We want to add a heavy adjustable pipe wrench, the 24 inch size, to the range. It's for pipefitters and site crews who work on steel pipe from 3/4 to 3 inch (26.9 to 88.9 mm outside), often alone and with one hand on the pipe. A gloved thumb should take it from the smallest pipe to the largest in ten turns or fewer, and the setting must stay put. It has to grip harder the harder you pull, let go on the back stroke without coming off the pipe, and do that with the jaws up or down. A strong man pulls about 450 N on the handle. I want twice that on 1 1/2 inch pipe and up with nothing left bent; people go gently on the smaller stuff.

It lives in mud and rain and gets dropped on concrete. Closed, it must fit a 600 mm tool chest. Keep it under 7 kg, and no thicker than 60 mm anywhere, because there's often little bare pipe between fittings. The user must be able to open it up for cleaning without tools, and change the worn fixed jaw on site with a hammer and punch. The hand end should be comfortable in the cold and wet, and there must be a way to hang it up.

Plan on 10,000 a year at about 30 euros each to make. We're a hand-tool foundry and forge. We have no dip tank, and final assembly is one person at a bench with hand tools, so keep fiddly fitting and machining down.

**Design reasoning**

**What the pull does inside the wrench**

The hand pulls about 280 mm behind the adjusting nut and the pipe sits about 140 mm in front of it. Doubled, that is 900 N × 0.42 m = 380 N·m. The thrust in the moving jaw runs from the pipe back to the nut, about 22° off the shank. On 1 1/2 inch pipe its arm is 48.3 × sin 22° = 18 mm, so the jaws carry about 21 kN. I size for 22 kN. Larger pipe gives a longer arm and less force.

**Decisions**

1. **A hook jaw that slides and rocks.** The hook's shank runs through a housing on the handle and a captive nut sets the opening. The heel jaw is fixed, and its face leans 7° so the jaws open toward the front. Pulling toward the open side makes the pipe drag the hook toward the front, which rocks it shut.

2. **Housing and handle in one casting.** The alternative is a separate housing riveted to a bar. The nut's 20 kN acts 64.5 mm from the bar's centre, a moment of 1,300 N·m. Two rivets 40 mm apart would see some 33 kN each and need to be about 12 mm. They could be made strong enough, but they add parts, drilling and a joint that can work loose. A forged handle loses on cost: the passage is about 61 mm high, 21 mm wide and almost 90 mm long, with steps inside, and would all have to be machined. A sand core gives it with the casting.

3. **Ductile iron for the handle.** It is cheap, suits our foundry and stands drops better than grey iron. The head is 36 mm thick, which leaves 7.5 mm cheeks beside the passage, or 4.5 mm where one is recessed for a spring strap. Behind the fixed jaw, a long recess in each side leaves a 5 mm web and saves mass. Where the grip begins, 900 N × 169 mm on about 7,500 mm³ gives only 20 MPa.

4. **A 7 mm thread.** The hook moves about 62 mm between the smallest and largest pipe. A 6 mm pitch takes 10.3 turns; 7 mm takes about nine. On a 40 mm trapezoidal thread the lead angle is 3.5°, so friction holds the setting. About 0.5 mm of axial play leaves room for dirt. Only the shank's two narrow edges carry thread, and its flat sides stop it turning.

5. **A nut that can tilt.** It is 54 mm across and stands 9 mm proud of each side of the head for the thumb. It is 30 mm long in a 33 mm gap: at 2.5° of tilt it needs 30 + 54 × sin 2.5° = 32.4 mm.

6. **Springs on both sides of the shank.** The hook rocks 2.5° each way about a land in the throat, 23 mm from the nut's middle. One spring would park it at an end of that travel: from the rear, with no closing movement left; from the front, with the jaws slack. So a leaf pushes the shank rearward with 47 N at 78 mm from the land, and a coil pushes forward with 119 N at 31 mm. Both make 3.7 N·m, so the shank rests level. Together they return it with about 2.3 N·m per degree.

7. **One stamping to hold both springs.** Screws or rivets inside a 21 mm passage would be slow to fit. The leaf, a strap round one flank and a pad for the coil are therefore one piece of 1.2 mm spring strip. A shoulder and a step in the casting trap it. Its foot also keeps the thread off the iron and spreads the hook's 8 kN side thrust over the land.

8. **Forged jaws with raked teeth.** The thrust leaves the hook's face 22° from square, which needs a grip of 0.40. Smooth steel can't give that. The teeth have a 4 mm pitch and a 76° included angle, with the steep flank taking the pull and the shallow one skipping on the return. Both jaws are 42CrMo4 at 40 HRC, for a tough body, with teeth at 56 HRC. At the hook's neck, 39 × 16 mm with rounded edges, 22 kN × 48 mm on about 3,400 mm³ gives 310 MPa. Tension adds 35, so about 345 MPa against a yield near 1,100. The first thread root, with 22 kN × 26 mm on about 2,200 mm³ plus tension, sees about 320 MPa before its notch.

9. **A heel jaw on a seat, located by a pin.** The seat takes the 21 kN thrust at under 20 MPa. A lug in a slot takes the 5.6 kN along the seat, against the slot's curved end and the pin. The lug's hole is 8.4 mm for an 8 mm pin, so the pin can't hold the jaw off its seat. The pin drives out from either side.

10. **A moulded vinyl grip.** Without a dip tank, soft PVC is moulded over the handle, 2.5 mm thick. It passes through the hanging hole, which keys it in place.

**Making, at 10,000 a year**

- Handle: sand cast flat with one core and 3° outside draft. Only the nut gap, heel seat, slot and pin hole are machined; then it is painted.
- Hook jaw: drop forged with 7° outside draft; edges turned and threaded, pad sides ground, face and teeth milled, then hardened and oiled.
- Heel jaw: drop forged; seat, lug and teeth milled, sides ground, hole drilled, hardened.
- Nut: turned from bar, knurled, threaded and hardened.
- Spring guide: blanked and bent in a progressive die, stress relieved, tumbled and oiled. Bend radii are four thicknesses.
- Coil spring: 2 mm wire, 12 mm outside, three active turns.
- Grip: moulded with the handle as the insert.
- Bought: slotted spring pin ISO 8752, 8 × 32.

**Assembly**

1. Mould the grip on the painted handle. This comes before the bench and needs a moulding press; if you have none, the handles must go out to a moulder.
2. Set the heel jaw on its seat and drive in the pin.
3. Stand the coil on the guide's boss and push both in from the jaw end until the tongue drops behind the shoulder.
4. Hold the nut in its gap, slide in the hook and turn the nut to draw it in.
5. Check travel, return and bite on a bar, then oil.

**Check against the brief**

- Pipe from 3/4 to 3 inch: met. On 3 inch the nut still has about four turns of thread.
- Ten turns or fewer: met. 62 mm plus 3.5 mm of play, at 7 mm a turn, is 9.4.
- Gloved thumb: to be tested; I estimate 7 N.
- Setting stays put: met by the 3.5° lead angle, against a friction angle near 6° for oiled steel; vibration to be tested.
- Bite and release: to be tested. The hook should sag about 1° with the jaws up. Jaws down on 3 inch pipe its tail can lift in the throat, and I estimate 2.2°. That leaves 0.3° to close. What the bite needs must be worked out before release, and the throat's 0.7 mm play cut if it is more.
- 900 N on 1 1/2 inch pipe and up: met by calculation, 345 MPa at the hook's neck. A pipe slipped over the handle is not covered: the neck would yield near 1,200 N·m.
- Closed length under 600 mm: met, 541 mm.
- Under 7 kg: met, 6.3 kg. The handle has more iron than the pull needs, so this is a heavy wrench for its size.
- Under 60 mm thick: met, 54 mm at the nut.
- Opening for cleaning: met. The hook unscrews by hand and the springs stay in. The price is that nothing stops a user from winding it right out. Overhead, the hook could then drop on someone, as it can from any common pipe wrench. That hazard stays open: it needs a stop that frees by hand, which isn't in the model yet.
- Heel jaw changed with hammer and punch: met.
- Assembly by one person with hand tools: to be tested. The passage roof squeezes the coil with over 200 N on its way in; if that is too stiff, the bench needs a pusher.
- Comfortable grip: to be tested. Hanging: met, with a 28.5 × 9.5 mm lined hole.
- Drops, mud and rain: to be tested. Bare steel relies on oil, which rain washes off, so a phosphate coat or regular re-oiling has to be settled.
- 30 euros: not costed; piece prices and bench time are still to be added up. The cored passage, single guide stamping, bought pin and short machining list serve it.

Two looser points remain: the nut has 3 mm of end play and bears toward its rim at full rock, and the shank has 2 mm of side play in the cored passage. Whether the rim dents the iron under 20 kN must be calculated first.

design.py (build123d, millimetres) builds the pieces and their assembly, and ends with product, the parts list, where each made piece names the folder of its shop programs. Its other words: bodies: what moves as one, the first standing still; joins: how the copies of a body hold; joints: a tree, each at 0 in the pose drawn; stops: copies that meet at the end of a range; couples: gears, screws, belts and cables; followers: pushed along until they touch; springs: their two ends; order: each copy with the way it comes from, and how far; show: about six seconds of the product at work; stands: false if it is held, hung or bolted down; comes_out: pulls right out; slack: loose by nature, but captive; pushed: stays until it is moved on; limbs: a latch, tab or flap that bends as part of its piece; yearly: how many are made in a year; spec: the ratings, loads, sizes and flows of such a product; turn: leaves its place by turning.

FILE: design.py
import math
from functools import cache

from build123d import *

# X is the shank's axis, the nut's middle the origin, Z = 0 the parting. An outline is its corners: (x, y, radius).

# Thread Tr40x7 after ISO 2904, its grooves wider for dirt and the quench
THREAD_D, PITCH, THREAD_DEPTH, THREAD_ANGLE = 40, 7, 4, 30
GROOVE_W = 2.6  # at the root, in shank and nut
THREAD_FROM, THREAD_TURNS = -70, 21  # on the shank

# Nut
NUT_D, NUT_L, NUT_EDGE, NUT_GROOVE_R, NUT_GROOVE_DEPTH = 54, 30, 2, 2.5, 1
NUT_BORE, NUT_ROOT_D, NUT_MOUTH = 33, 40.5, 1
KNURL_STARTS, KNURL_PITCH, KNURL_DEPTH, KNURL_RUN = 40, 4, (0.65, 0.6), 36  # a diamond, rolled in by a right-hand and a left-hand wheel
KNURL_LEAD = KNURL_STARTS * KNURL_PITCH

# Handle
HEAD_T, CAST_DRAFT, HANDLE_EDGE = 36, 3, 4
BEAM_Y, TAIL_X, TAIL_R, WAIST_X, WAIST_R, BEAM_SWEEP = -64.5, 334, 27, 195, 19.5, 1500
GAP_L, GAP_FLOOR, GAP_R = 33, -30, 5.5  # the nut's room, as milled, in which it tilts with the hook
CAST_GAP, CAST_FLOOR = 14.4, -28
LUGS = [(62, -39, 60), (CAST_GAP, 5.5, 5.5), (CAST_GAP, CAST_FLOOR, 4)]
HOUSING = [(-CAST_GAP, CAST_FLOOR, 4), (-CAST_GAP, 15, 80), (-21, 37, 10), (-58, 51, 95), (-97, 41, 10), (-109, -23, 90), (-99.5, -97, 6)]
HANDLE_OUTLINE = [(TAIL_X, BEAM_Y + TAIL_R, 0), (WAIST_X, BEAM_Y + WAIST_R, BEAM_SWEEP), *LUGS, *HOUSING,
                  (WAIST_X, BEAM_Y - WAIST_R, BEAM_SWEEP), (TAIL_X, BEAM_Y - TAIL_R, 0)]
HANDLE_SIDE = [(-130, HEAD_T / 2, 0), (15, HEAD_T / 2, 600), (115, 12.5, 900), (390, 9.5, 0)]  # (x, z, radius)
WEB_T, RECESS_DRAFT, RECESS_EDGE, RECESS_TAIL_R, RECESS_WAIST_R = 5, 20, 2.5, 22.5, 15.5
RECESS_POINT = [(-39, -45, 25), (-70, -62, 10), (-48, -86, 16)]
RECESS_OUTLINE = [(TAIL_X, BEAM_Y + RECESS_TAIL_R, 0), (WAIST_X, BEAM_Y + RECESS_WAIST_R, BEAM_SWEEP), *RECESS_POINT,
                  (WAIST_X, BEAM_Y - RECESS_WAIST_R, BEAM_SWEEP), (TAIL_X, BEAM_Y - RECESS_TAIL_R, 0)]
EYE_FROM, EYE_TO, EYE_W, EYE_EDGE = 299, 333, 15, 1.5
SEAT_AT, SEAT_ANGLE, SEAT_L = (-97.5, -96), 7, 85  # the heel seat's front corner; its lean is the jaws' wedge
SLOT_W, SLOT_DEPTH, PIN_AT = 12, 27, (12.5, 17)  # from that corner
SLOT_R, SLOT_RUN = 40, 18  # the slot ends in an arc that backs the pin against the heel's side thrust

# Grip
GRIP_FROM, GRIP_WALL, COLLAR_EDGE = 111, 2.5, 1.2

# Jaws, for pipe of 27 to 88.9 (ISO 65, 3/4 to 3 inch)
JAW_W, FORGE_DRAFT, FACE_STOCK, GRIND_STOCK = 33, 7, 3, 0.4
CORE_HRC, TOOTH_HRC = 40, 56  # quenched and tempered all through, then the teeth by induction
TEETH, TOOTH_PITCH, TOOTH_ANGLE, TOOTH_RAKE, TOOTH_LAND = 14, 4, 76, 26, 0.2
BACK_SLOPE = math.tan(math.radians(TOOTH_ANGLE - TOOTH_RAKE))
TOOTH_DEPTH = (TOOTH_PITCH - TOOTH_LAND) / (math.tan(math.radians(TOOTH_RAKE)) + BACK_SLOPE)
TOOTH_BACK = TOOTH_DEPTH * BACK_SLOPE

# Hook jaw
HOOK_T, HOOK_EDGE, HOOK_BACK, NECK_TO, NECK_Y, NOSE_Y = 16, 5, -214, -100, 19.5, -101
HOOK_FACE, HOOK_FIRST, THROAT_Y, THROAT_R = -162, -41.5, -34.5, 8
PAD_BACK, PAD_X, PAD_EDGE, PAD_BLEND = -181, HOOK_FACE + FACE_STOCK, 2, 5
HOOK_OUTLINE = [(NECK_TO, NECK_Y, 7), (HOOK_BACK, NECK_Y, 47), (HOOK_BACK, -62, 76), (PAD_BACK - 1, NOSE_Y, 12), (PAD_X, NOSE_Y, 7),
                (PAD_X, -27, 10), (-128, -NECK_Y, 60), (NECK_TO, -NECK_Y, 7)]
PAD_OUTLINE = [(PAD_BACK, NOSE_Y, 7), (PAD_X, NOSE_Y, 7), (PAD_X, -34, 30), (-151, -11, 11), (PAD_BACK, -8, 11)]
SHANK_FROM, SHANK_TO, SHANK_T, SHANK_STOCK, RIM_EDGE, RIM_END = -129, 74, 19, 1.2, 1, 9
FLUTE_W, FLUTE_WEB, FLUTE_DRAFT, FLUTE_EDGE = 22, 7, 15, 3

# Heel jaw, from the seat's front corner
HEEL_FRONT, HEEL_L, HEEL_H, HEEL_FIRST, HEEL_R, HEEL_EDGE = -1, 63, 19, 3, 4, 1.5
HEEL_OUTLINE = [(x, y, HEEL_R) for x, y in ((-HEEL_H - FACE_STOCK, HEEL_FRONT), (FACE_STOCK, HEEL_FRONT), (FACE_STOCK, HEEL_L), (-HEEL_H - FACE_STOCK, HEEL_L))]
LUG_PLAY, LUG_DEPTH, LUG_L, LUG_STOCK, LUG_BLEND = 0.2, 24, 52, 1, 2
LUG_T = SLOT_W - 2 * LUG_PLAY
LUG_OUTLINE = [(-10, HEEL_FRONT, 3), (LUG_DEPTH, HEEL_FRONT, 3), (LUG_DEPTH, 41, 18), (10, LUG_L + 2, 12), (-10, LUG_L + 2, 3)]

# Slotted spring pin ISO 8752 8 x 32, as squeezed in its hole (8.5 to 8.8 when free)
PIN_D, PIN_L, PIN_WALL, PIN_CHAMFER, PIN_SLOT = 8, 32, 1.5, 1.8, 1
LUG_HOLE = PIN_D + 2 * LUG_PLAY  # the pin is tight in the handle's cheeks and passes free through the lug, so the heel beds on its seat

# The hook rocks about a land in the housing's throat, this many degrees each way
PIVOT_X, ROCK = -23, 2.5

# Spring guide: a leaf that lies on the land with its foot, under the shank with its knee, and on the front wall with its tongue.
# Bending from foot to tip, it gives 13.6 N/mm and presses with 47 N; the coil gives 54 N/mm and 119 N. They balance with the shank level,
# and bring it back with 2.3 Nm a degree; the hook's weight gives 1.5 to 2.4 Nm. The coil stands between knee and foot, and so holds the shank on both.
STRIP_T, BEND_R, GUIDE_PLAY, LEAF_NEAR, LEAF_FAR = 1.2, 4.8, 0.15, 5.2, 9  # the leaf's edges, from the parting
TOE_X, TOE_L, TOE_ANGLE = -21.3, 3, 30  # turned down, so that the thread rides on to the foot
KNEE_X, TONGUE_L, TONGUE_ANGLE, TONGUE_FREE = -66, 35, 9, 5.7  # as fitted, and how many degrees further it is bent
STRAP_X, STRAP_W, STRAP_Z, STRAP_ROOT = -54, 8, 12.8, 1.5  # it passes under the shank and carries the pad
PAD_FROM, PAD_TO, LONG_LEG, SHORT_LEG = -88, -39, 11, 8.5  # its ends turn up from the thread, as stops for the rock and for the guide
COIL_D, COIL_WIRE, COIL_TURNS, COIL_FREE, COIL_L = 12, 2, 3, 17, 14.8
BOSS_D, BOSS_H = 5.6, 1.2  # embossed in the pad, inside the coil's end turn
GUIDE_Y, OUTER_R, LEAF_W = THREAD_D / 2 + GUIDE_PLAY + STRIP_T, BEND_R + STRIP_T, LEAF_NEAR + LEAF_FAR
PAD_Y = 2 * GUIDE_Y - STRIP_T
TONGUE_TIP = (KNEE_X - TONGUE_L * math.cos(math.radians(TONGUE_ANGLE)), -TONGUE_L * math.sin(math.radians(TONGUE_ANGLE)), 0)
TOE_TIP = (TOE_X + TOE_L * math.cos(math.radians(TOE_ANGLE)), -TOE_L * math.sin(math.radians(TOE_ANGLE)), 0)
LEAF_LINE = [TONGUE_TIP, (KNEE_X, 0, BEND_R), (TOE_X, 0, BEND_R), TOE_TIP]
STRAP_LINE = [(0, 0, 0), (STRAP_Z, 0, OUTER_R), (STRAP_Z, 2 * GUIDE_Y, OUTER_R), (0, 2 * GUIDE_Y, 0)]
PAD_LINE = [(PAD_FROM, PAD_Y + LONG_LEG, 0), (PAD_FROM, PAD_Y, OUTER_R), (PAD_TO, PAD_Y, OUTER_R), (PAD_TO, PAD_Y + SHORT_LEG, 0)]

# The passage in the handle. Guide and coil are pushed in together from the mouth, until the tongue drops behind the shoulder.
PASSAGE_T, CORE_DRAFT, CORE_EDGE, CORE_PRINT = 21, 1.5, 1.5, -135
CHANNEL_TO, CHANNEL_Y, CHANNEL_DEPTH = STRAP_X + STRAP_W, 24, 3  # room for the strap, in the lower cheek
SHOULDER_X, MOUTH_Y, LAND_L, STEP_X, THROAT_PLAY, LEAD_IN = -102.8, -24.3, 14, PAD_TO + 1.5, 0.7, 7
POCKET_D, POCKET_FLOOR = COIL_D + 2, GUIDE_Y + COIL_L  # the coil's seat in the roof
LEAN, VEE = math.tan(math.radians(ROCK)), LEAF_FAR * math.tan(math.radians(CORE_DRAFT))  # the guide's edge meets the drafted walls first
LAND_Y, REAR_Y, LEG_ROOM = -GUIDE_Y - VEE, THREAD_D / 2 + THROAT_PLAY, (PIVOT_X - PAD_FROM) * LEAN
FLOOR_Y, ROOF_Y = LAND_Y + TONGUE_TIP[1], PAD_Y - GUIDE_Y + LONG_LEG + LEG_ROOM + VEE
SHOULDER = [(CORE_PRINT, MOUTH_Y, 4), (SHOULDER_X, MOUTH_Y, 0.5), (SHOULDER_X, FLOOR_Y, 2)]
BITE_STOP, PIVOT_LAND = [[(x0 - 4, FLOOR_Y, 2), *[(x, LAND_Y + (x - PIVOT_X) * LEAN, 1) for x in (x0, x1)], (x1 + 4, FLOOR_Y, 2)]
                         for x0, x1 in ((KNEE_X + 0.5, KNEE_X + 4), (PIVOT_X - LAND_L, PIVOT_X + 0.5))]  # the hard leaf keeps the thread off both
LUG_CHANNEL = [(55, FLOOR_Y, 3), (55, REAR_Y + 3, 4)]
REAR_WALL = [(-12, REAR_Y + 3, 4), (PIVOT_X + 2, REAR_Y, 20), (STEP_X, REAR_Y + (PIVOT_X - STEP_X) * LEAN, 1)]  # flared toward the nut
ROOF = [(STEP_X, ROOF_Y, 2), (PAD_FROM - 2, ROOF_Y, 10), (CORE_PRINT, ROOF_Y + LEAD_IN, 4)]
PASSAGE_OUTLINE = [*SHOULDER, *BITE_STOP, *PIVOT_LAND, *LUG_CHANNEL, *REAR_WALL, *ROOF]
CHANNEL_OUTLINE = [(CORE_PRINT + 5, -CHANNEL_Y, 2), (CHANNEL_TO, -CHANNEL_Y, 2), (CHANNEL_TO, CHANNEL_Y, 2), (CORE_PRINT + 5, CHANNEL_Y, 2)]

# Places and travel. The jaws take 3 inch pipe with the nut on four turns of thread; opened further it is on the last two, and then the hook comes out.
AXIS_Z, SEAT = NUT_D / 2, Location(SEAT_AT, SEAT_ANGLE)
ALONG_SHANK = Plane((0, 0, 0), x_dir=(0, 0, 1), z_dir=(1, 0, 0))
SHUT, OPEN = (SEAT * Pos(-HEEL_H, HEEL_L)).position.X - HOOK_FACE, 65
END_PLAY = (GAP_L - NUT_L) / 2
NUT_TRAVEL = [-SHUT - END_PLAY, OPEN + END_PLAY]


def rounded(corners, close=False):
    """Straight lines with rounded corners."""
    return FilletPolyline([c[:2] for c in corners], radius=[c[2] for c in (corners if close else corners[1:-1])], close=close)


def outline(corners, tail=False, grow=0):
    """The face inside its corners, closed by a round tail if it has one."""
    with BuildSketch() as shape:
        with BuildLine():
            line = rounded(corners, close=not tail)
            if tail:
                TangentArc(line @ 1, line @ 0, tangent=line % 1)
        make_face()
        if grow:
            offset(amount=grow)
    return shape.face()


def oblong(x0, x1, y, width):
    with BuildSketch() as shape:
        with Locations(((x0 + x1) / 2, y)):
            SlotOverall(x1 - x0, width)
    return shape.face()


def edges_at(part, z):
    return part.edges().filter_by(lambda e: all(abs((e @ t).Z - z) < 1e-4 for t in (0, 0.5, 1)))


def off_parting(edges):
    return edges.filter_by(lambda e: e.bounding_box().max.Z > 1)


def drafted(face, z0, z1, draft, edge=0):
    """The face raised or sunk from z0 to z1 with draft, its far edge rounded."""
    with BuildPart() as block:
        extrude((face if face.normal_at().Z * (z1 - z0) > 0 else -face).moved(Pos(Z=z0)), abs(z1 - z0), taper=draft)
        if edge:
            fillet(edges_at(block, z1), edge)
    return block.part


def thread_groove(root_d, depth, start, turns):
    """The turns of a trapezoidal groove that opens outward from its root, or inward if depth is negative."""
    mouth = GROOVE_W + 2 * abs(depth) * math.tan(math.radians(THREAD_ANGLE / 2))
    with BuildPart() as turn:
        with BuildLine():
            Helix(PITCH, PITCH, root_d / 2)
        with BuildSketch(Plane.XZ):
            Polygon(*[(root_d / 2 + r, w / 2) for r, w in ((0, -GROOVE_W), (depth, -mouth), (depth, mouth), (0, GROOVE_W))], align=None)
        sweep(is_frenet=True)
    return [ALONG_SHANK * Pos(Z=start + k * PITCH) * turn.part for k in range(turns)]


def knurl_grooves(depth, left):
    root = NUT_D / 2 - depth
    with BuildPart() as groove:
        with BuildLine():
            Helix(KNURL_LEAD, KNURL_RUN, root, lefthand=left)
        with BuildSketch(Plane.XZ):
            Polygon((root, 0), (root + 1, -1), (root + 1, 1), align=None)
        sweep(is_frenet=True)
    return [ALONG_SHANK * place * Pos(Z=-KNURL_RUN / 2) * groove.part for place in PolarLocations(0, KNURL_STARTS)]


def tooth_gaps():
    """The gaps in a jaw face at X = 0, from Y = 0 down. The steep flanks look toward +Y."""
    with BuildPart() as gaps:
        with BuildSketch():
            with Locations([(0, -k * TOOTH_PITCH) for k in range(TEETH)]):
                Polygon((0, 0), (-TOOTH_DEPTH, -TOOTH_BACK), (0, TOOTH_LAND - TOOTH_PITCH), align=None)
        extrude(amount=JAW_W, both=True)
    return gaps.part


def heel_slot(play=0):
    """The slot seen from the side, from the seat's front corner."""
    with BuildSketch() as slot:
        with Locations((SLOT_DEPTH - SLOT_R, SLOT_RUN - SLOT_R)):
            SlotCenterToCenter(2 * SLOT_R, 2 * (SLOT_R - play), rotation=90)
    return slot.sketch


@cache
def handle_form(wall=0):
    """The I-beam and its solid head as cast, or their outside under a coat of that wall."""
    top, web = HEAD_T / 2 + 1 + wall, WEB_T / 2 + wall
    eye = oblong(EYE_FROM + wall, EYE_TO - wall, BEAM_Y, EYE_W - 2 * wall)
    with BuildPart() as beam:
        add(drafted(outline(HANDLE_OUTLINE, True, wall), 0, top, CAST_DRAFT))
        with BuildSketch(Plane.XZ):  # it thins toward the tail
            with BuildLine():
                side = rounded([(x, z + wall, r) for x, z, r in HANDLE_SIDE])
                Polyline(side @ 1, ((side @ 1).X, HEAD_T), ((side @ 0).X, HEAD_T), side @ 0)
            make_face()
        extrude(amount=TAIL_X, both=True, mode=Mode.SUBTRACT)
        flank = beam.faces().filter_by(lambda f: f.normal_at().Z > 0.9).edges()
        fillet([e for e in flank if flank.count(e) == 1], HANDLE_EDGE + wall)
        add(drafted(outline(RECESS_OUTLINE, True, -0.7 * wall), top, web, RECESS_DRAFT, RECESS_EDGE), mode=Mode.SUBTRACT)
        fillet(beam.edges(Select.NEW), RECESS_EDGE + wall / 2)
        add(drafted(eye, web, 0, CAST_DRAFT), mode=Mode.SUBTRACT)
        fillet(edges_at(beam, web).sort_by_distance(eye.center())[:len(eye.edges())], EYE_EDGE + wall)
        mirror(about=Plane.XY)
    return beam.part


@cache
def passage():
    """The cored room for the shank and the springs"""
    with BuildPart() as room:
        add(drafted(outline(PASSAGE_OUTLINE), 0, PASSAGE_T / 2, CORE_DRAFT, CORE_EDGE))
        mirror(about=Plane.XY)
        add(drafted(outline(CHANNEL_OUTLINE), CORE_EDGE - PASSAGE_T / 2, -PASSAGE_T / 2 - CHANNEL_DEPTH, CORE_DRAFT, CORE_EDGE))
        with BuildSketch(Plane.XZ):
            with Locations((STRAP_X, 0)):
                Circle(POCKET_D / 2)
        extrude(amount=-POCKET_FLOOR)
    return room.part


def make_handle():
    with BuildPart() as handle:
        add(handle_form())
        add(passage(), mode=Mode.SUBTRACT)
        with BuildSketch():  # room for the nut
            with Locations((0, GAP_FLOOR)):
                RectangleRounded(GAP_L, 2 * NUT_D, GAP_R, align=(Align.CENTER, Align.MIN))
        extrude(amount=HEAD_T, both=True, mode=Mode.SUBTRACT)
        with Locations(SEAT):  # heel seat, pin hole and slot
            Box(HEEL_H, 2 * SEAT_L, 2 * HEAD_T, align=(Align.MAX, Align.CENTER, Align.CENTER), mode=Mode.SUBTRACT)
            with Locations(PIN_AT):
                Hole(PIN_D / 2)
        extrude(SEAT * heel_slot(), SLOT_W / 2, both=True, mode=Mode.SUBTRACT)
    return handle.part


@cache
def grip_form():
    with BuildPart() as form:
        add(handle_form(GRIP_WALL))
        split(bisect_by=Plane.YZ.offset(GRIP_FROM))
        chamfer(form.faces().sort_by(Axis.X)[0].edges(), COLLAR_EDGE)
    return form.part


def make_grip():
    with BuildPart() as grip:
        add(grip_form())
        add(handle_form(), mode=Mode.SUBTRACT)
    return grip.part


@cache
def hook_forging():
    with BuildPart() as hook:
        add(drafted(outline(HOOK_OUTLINE), 0, HOOK_T / 2, FORGE_DRAFT, HOOK_EDGE))
        add(drafted(outline(PAD_OUTLINE), 0, JAW_W / 2 + GRIND_STOCK, FORGE_DRAFT, PAD_EDGE))
        fillet(off_parting(hook.edges(Select.NEW)), PAD_BLEND)
        add(drafted(oblong(SHANK_FROM, SHANK_TO, 0, THREAD_D + 2 * SHANK_STOCK), 0, SHANK_T / 2, FORGE_DRAFT, RIM_EDGE))
        flute = oblong(SHANK_FROM + RIM_END, SHANK_TO - RIM_END, 0, FLUTE_W)
        add(drafted(flute, SHANK_T / 2 + RIM_EDGE, FLUTE_WEB / 2, FLUTE_DRAFT, FLUTE_EDGE), mode=Mode.SUBTRACT)
        fillet(hook.edges(Select.NEW), RIM_EDGE)
        mirror(about=Plane.XY)
    return hook.part


def make_hook_jaw():
    with BuildPart() as hook:
        add(hook_forging())
        Box(-3 * HOOK_BACK, -3 * NOSE_Y, JAW_W, mode=Mode.INTERSECT)  # the pad's sides are ground
        with BuildSketch(Plane.YZ.offset(SHANK_FROM)):  # the shank's edges are turned and threaded
            Circle(THREAD_D)
            Circle(THREAD_D / 2, mode=Mode.SUBTRACT)
        extrude(amount=SHANK_TO - SHANK_FROM + 1, mode=Mode.SUBTRACT)
        for turn in thread_groove(THREAD_D - 2 * THREAD_DEPTH, THREAD_DEPTH + 0.5, THREAD_FROM, THREAD_TURNS):
            add(turn, mode=Mode.SUBTRACT)
        with BuildSketch():  # jaw face and throat
            with Locations((HOOK_FACE + THROAT_R, NOSE_Y)):
                SlotCenterToCenter(2 * (THROAT_Y - NOSE_Y), 2 * THROAT_R, rotation=90)
        extrude(amount=JAW_W, both=True, mode=Mode.SUBTRACT)
        with Locations((HOOK_FACE, HOOK_FIRST)):
            add(tooth_gaps(), mode=Mode.SUBTRACT)
    return hook.part


@cache
def heel_forging():
    with BuildPart() as heel:
        add(drafted(outline(HEEL_OUTLINE), 0, JAW_W / 2 + GRIND_STOCK, FORGE_DRAFT, HEEL_EDGE))
        add(drafted(outline(LUG_OUTLINE), 0, LUG_T / 2 + LUG_STOCK, FORGE_DRAFT, LUG_STOCK))
        fillet(off_parting(heel.edges(Select.NEW)), LUG_BLEND)
        mirror(about=Plane.XY)
    return heel.part


def make_heel_jaw():
    with BuildPart() as heel:
        extrude(heel_slot(LUG_PLAY), LUG_T / 2, both=True)  # the lug follows the slot
        split(bisect_by=Plane.XZ.offset(-LUG_L))
        split(bisect_by=Plane.YZ)
        Box(HEEL_H, 3 * HEEL_L, JAW_W, align=(Align.MAX, Align.CENTER, Align.CENTER))  # face, seat and sides
        add(heel_forging(), mode=Mode.INTERSECT)
        with Locations(Location((-HEEL_H, HEEL_FIRST), 180)):
            add(tooth_gaps(), mode=Mode.SUBTRACT)
        with Locations(PIN_AT):
            Hole(LUG_HOLE / 2)
    return heel.part


def make_nut():
    with BuildPart() as nut:
        with BuildSketch() as section:
            with Locations((0, NUT_BORE / 2)):
                Rectangle(NUT_L, (NUT_D - NUT_BORE) / 2, align=(Align.CENTER, Align.MIN))
            chamfer(section.vertices().group_by(Axis.Y)[-1], NUT_EDGE)
            chamfer(section.vertices().group_by(Axis.Y)[0], NUT_MOUTH)
            with Locations((0, NUT_D / 2 + NUT_GROOVE_R - NUT_GROOVE_DEPTH)):
                Circle(NUT_GROOVE_R, mode=Mode.SUBTRACT)
        revolve(axis=Axis.X)
        for turn in thread_groove(NUT_ROOT_D, -THREAD_DEPTH - 0.5, THREAD_FROM % PITCH - 3.5 * PITCH, 7):
            add(turn, mode=Mode.SUBTRACT)
        for depth, left in zip(KNURL_DEPTH, (False, True)):
            add(knurl_grooves(depth, left), mode=Mode.SUBTRACT)
    return nut.part


def make_spring_guide():
    """The leaf lies on Z = 0 along X, and the strap leaves it along Y"""
    lengthwise, across = Plane.XZ.offset(-LEAF_NEAR), Plane.YZ.offset(STRAP_X - STRAP_W / 2)
    with BuildPart() as guide:
        for plane, line, width in ((lengthwise, LEAF_LINE, LEAF_W), (across, STRAP_LINE, STRAP_W), (lengthwise, PAD_LINE, LEAF_W)):
            with BuildSketch(plane):
                with BuildLine():
                    rounded(line)
                    offset(amount=STRIP_T, side=Side.LEFT)
                make_face()
            extrude(amount=width)
        roots = guide.edges().filter_by(Axis.Z).filter_by_position(Axis.X, across.origin.X - 0.1, across.origin.X + STRAP_W + 0.1).group_by(Axis.Y)[0]
        fillet(roots, STRAP_ROOT)
        for z, mode in ((PAD_Y + STRIP_T, Mode.ADD), (PAD_Y, Mode.SUBTRACT)):  # the boss, and its hollow
            with Locations((STRAP_X, 0, z + BOSS_H / 2)):
                Cone(BOSS_D / 2 + BOSS_H, BOSS_D / 2, BOSS_H, mode=mode)
    return guide.part


def make_coil_spring():
    with BuildPart() as coil:
        with BuildSketch():
            Circle(COIL_D / 2)
            Circle(COIL_D / 2 - COIL_WIRE, mode=Mode.SUBTRACT)
        extrude(amount=COIL_L)
    return coil.part


def make_heel_pin():
    with BuildPart() as pin:
        Cylinder(PIN_D / 2, PIN_L)
        chamfer(pin.edges().filter_by(GeomType.CIRCLE), PIN_CHAMFER, PIN_WALL / 2)
        Hole(PIN_D / 2 - PIN_WALL)
        with Locations((0, -PIN_D / 2)):
            Box(PIN_SLOT, PIN_D, PIN_L, mode=Mode.SUBTRACT)
    return pin.part

if __name__ == "__main__":
    lying = Location((0, 0, AXIS_Z))
    assembly = Compound(children=[
        lying * make_handle(),  # Handle-1
        lying * make_grip(),  # Grip-1
        lying * SEAT * make_heel_jaw(),  # Heel jaw-1
        lying * SEAT * Location(PIN_AT) * make_heel_pin(),  # Heel pin-1
        lying * Location((STRAP_X, GUIDE_Y, 0), (-90, 0, 0)) * make_coil_spring(),  # Coil spring-1
        lying * Location((0, -GUIDE_Y, 0), (-90, 0, 0)) * make_spring_guide(),  # Spring guide-1
        lying * make_nut(),  # Nut-1
        lying * make_hook_jaw(),  # Hook jaw-1
    ])

product = {
    "name": "Straight pipe wrench, 24 inch",
    "yearly": 10000,
    "pieces": {
        "Handle": {"folder": "handle", "material": "ductile iron", "finish": "#242426 paint"},
        "Grip": {"folder": "grip", "material": "PVC", "finish": "#12493a plastic"},  # the soft, plasticised grade
        "Hook jaw": {"folder": "hook_jaw", "material": "alloy steel 42CrMo4", "finish": "steel"},
        "Heel jaw": {"folder": "heel_jaw", "material": "alloy steel 42CrMo4", "finish": "steel"},
        "Nut": {"folder": "nut", "material": "alloy steel 42CrMo4", "finish": "steel"},
        "Spring guide": {"folder": "spring_guide", "material": "spring steel", "finish": "oiled spring steel"},
        "Coil spring": {"folder": "coil_spring", "material": "spring steel", "finish": "oiled spring steel"},
        "Heel pin": {"bought": "slotted spring pin ISO 8752 8 x 32, heavy duty, 42.76 kN", "material": "spring steel", "finish": "blackened steel", "grams": 7},
    },
    "bodies": {"handle": ["Handle-1", "Grip-1", "Heel jaw-1", "Heel pin-1"], "guide": ["Spring guide-1", "Coil spring-1"], "hook": ["Hook jaw-1"], "nut": ["Nut-1"]},
    "joins": [["Grip-1", "Handle-1", "overmould"], ["Heel pin-1", "Handle-1", "press"]],
    "joints": [
        # There is no pin: the springs hold the shank on the leaf's foot, and it rocks there, loose in the throat
        {"name": "rock", "type": "hinge", "on": "handle", "moves": "guide", "at": [PIVOT_X, 0, AXIS_Z], "axis": [0, 0, 1], "range": [-ROCK, ROCK], "slack": True},
        {"name": "opening", "type": "slide", "on": "guide", "moves": "hook", "at": [0, 0, AXIS_Z], "axis": [-1, 0, 0], "range": [-SHUT, OPEN], "comes_out": True},
        # The nut rides on the thread, bears on the housing or the lugs, and so drives the hook.
        {"name": "nut", "type": "turn-slide", "on": "hook", "moves": "nut", "at": [0, 0, AXIS_Z], "axis": [1, 0, 0],
         "range": {"slide": NUT_TRAVEL, "turn": [mm / PITCH * 360 for mm in NUT_TRAVEL]}},
    ],
    "couples": [{"follows": "nut.slide", "drive": "nut.turn", "ratio": PITCH / 360, "between": ["Nut-1", "Hook jaw-1"]}],
    "limbs": [{"name": "tongue", "of": "Spring guide-1", "at": [KNEE_X, STRIP_T / 2 - GUIDE_Y, AXIS_Z], "axis": [0, 0, 1], "range": [-TONGUE_FREE, TONGUE_FREE],
               "box": [[TONGUE_TIP[0] - 1, -LEAF_FAR - 0.1, TONGUE_TIP[1] - 1], [KNEE_X, LEAF_NEAR + 0.1, 2 * STRIP_T]]}],
    "followers": [{"joint": "opening", "between": ["Nut-1", "Handle-1"], "pushed": True},
                  {"joint": "tongue", "between": ["tongue", "Handle-1"], "toward": 1}],
    "stops": [{"joint": "opening", "at": -SHUT, "between": ["Hook jaw-1", "Heel jaw-1"]},
              *[{"joint": "rock", "at": angle, "between": ["Spring guide-1", "Handle-1"]} for angle in (-ROCK, ROCK)]],
    "springs": [{"copy": "Coil spring-1", "from": ["guide", [STRAP_X, GUIDE_Y, AXIS_Z]], "to": ["handle", [STRAP_X, POCKET_FLOOR, AXIS_Z]]}],
    "order": [
        {"put": ["Handle-1"]},
        {"put": ["Grip-1"], "from": [1, 0, 0], "travel": 270},  # it is formed in place and through the eye, not slid on
        {"put": ["Heel jaw-1"], "from": list(-Plane(SEAT).x_dir), "travel": 40},
        {"put": ["Heel pin-1"], "from": [0, 0, 1], "travel": 40},
        {"group": "springs", "steps": [{"put": ["Spring guide-1"]}, {"put": ["Coil spring-1"], "from": [0, 1, 0], "travel": 20}]},
        {"put": ["@springs"], "path": [[0, LEG_ROOM - 0.03, 0], [-100, 0, 0]]},  # the coil on its boss; the roof squeezes it, and the tongue rides over the shoulder
        {"put": ["Nut-1"], "from": [0, 1, 0], "travel": 80},
        {"put": ["Hook jaw-1"], "from": [-1, 0, 0], "travel": 190},  # it slides as far as the nut, which is then turned to draw it in
    ],
    "show": [{"move": {"nut.turn": 7 * 360}, "seconds": 2}, {"move": {"nut.turn": -2 * 360}, "seconds": 2.5},
             *[{"move": {"rock": angle}, "seconds": 0.4} for angle in (ROCK, -ROCK, ROCK, 0)]],
    "stands": False,
    "spec": {"size": [579, 148, NUT_D], "work": [{"drive": "nut.turn", "by": "finger", "out": "opening", "travel": SHUT + OPEN, "newtons": 20}],
             # Twice a hand's pull, and what a 1 1/2 inch pipe then puts on the hook, along the line from the nut
             "loads": [{"on": "Grip-1", "newtons": 900, "way": [0, -1, 0], "at": [280, BEAM_Y, AXIS_Z]},
                       {"on": "Hook jaw-1", "newtons": 22000, "way": [HOOK_FACE, BEAM_Y, 0], "at": [HOOK_FACE, BEAM_Y, AXIS_Z]}]},
}
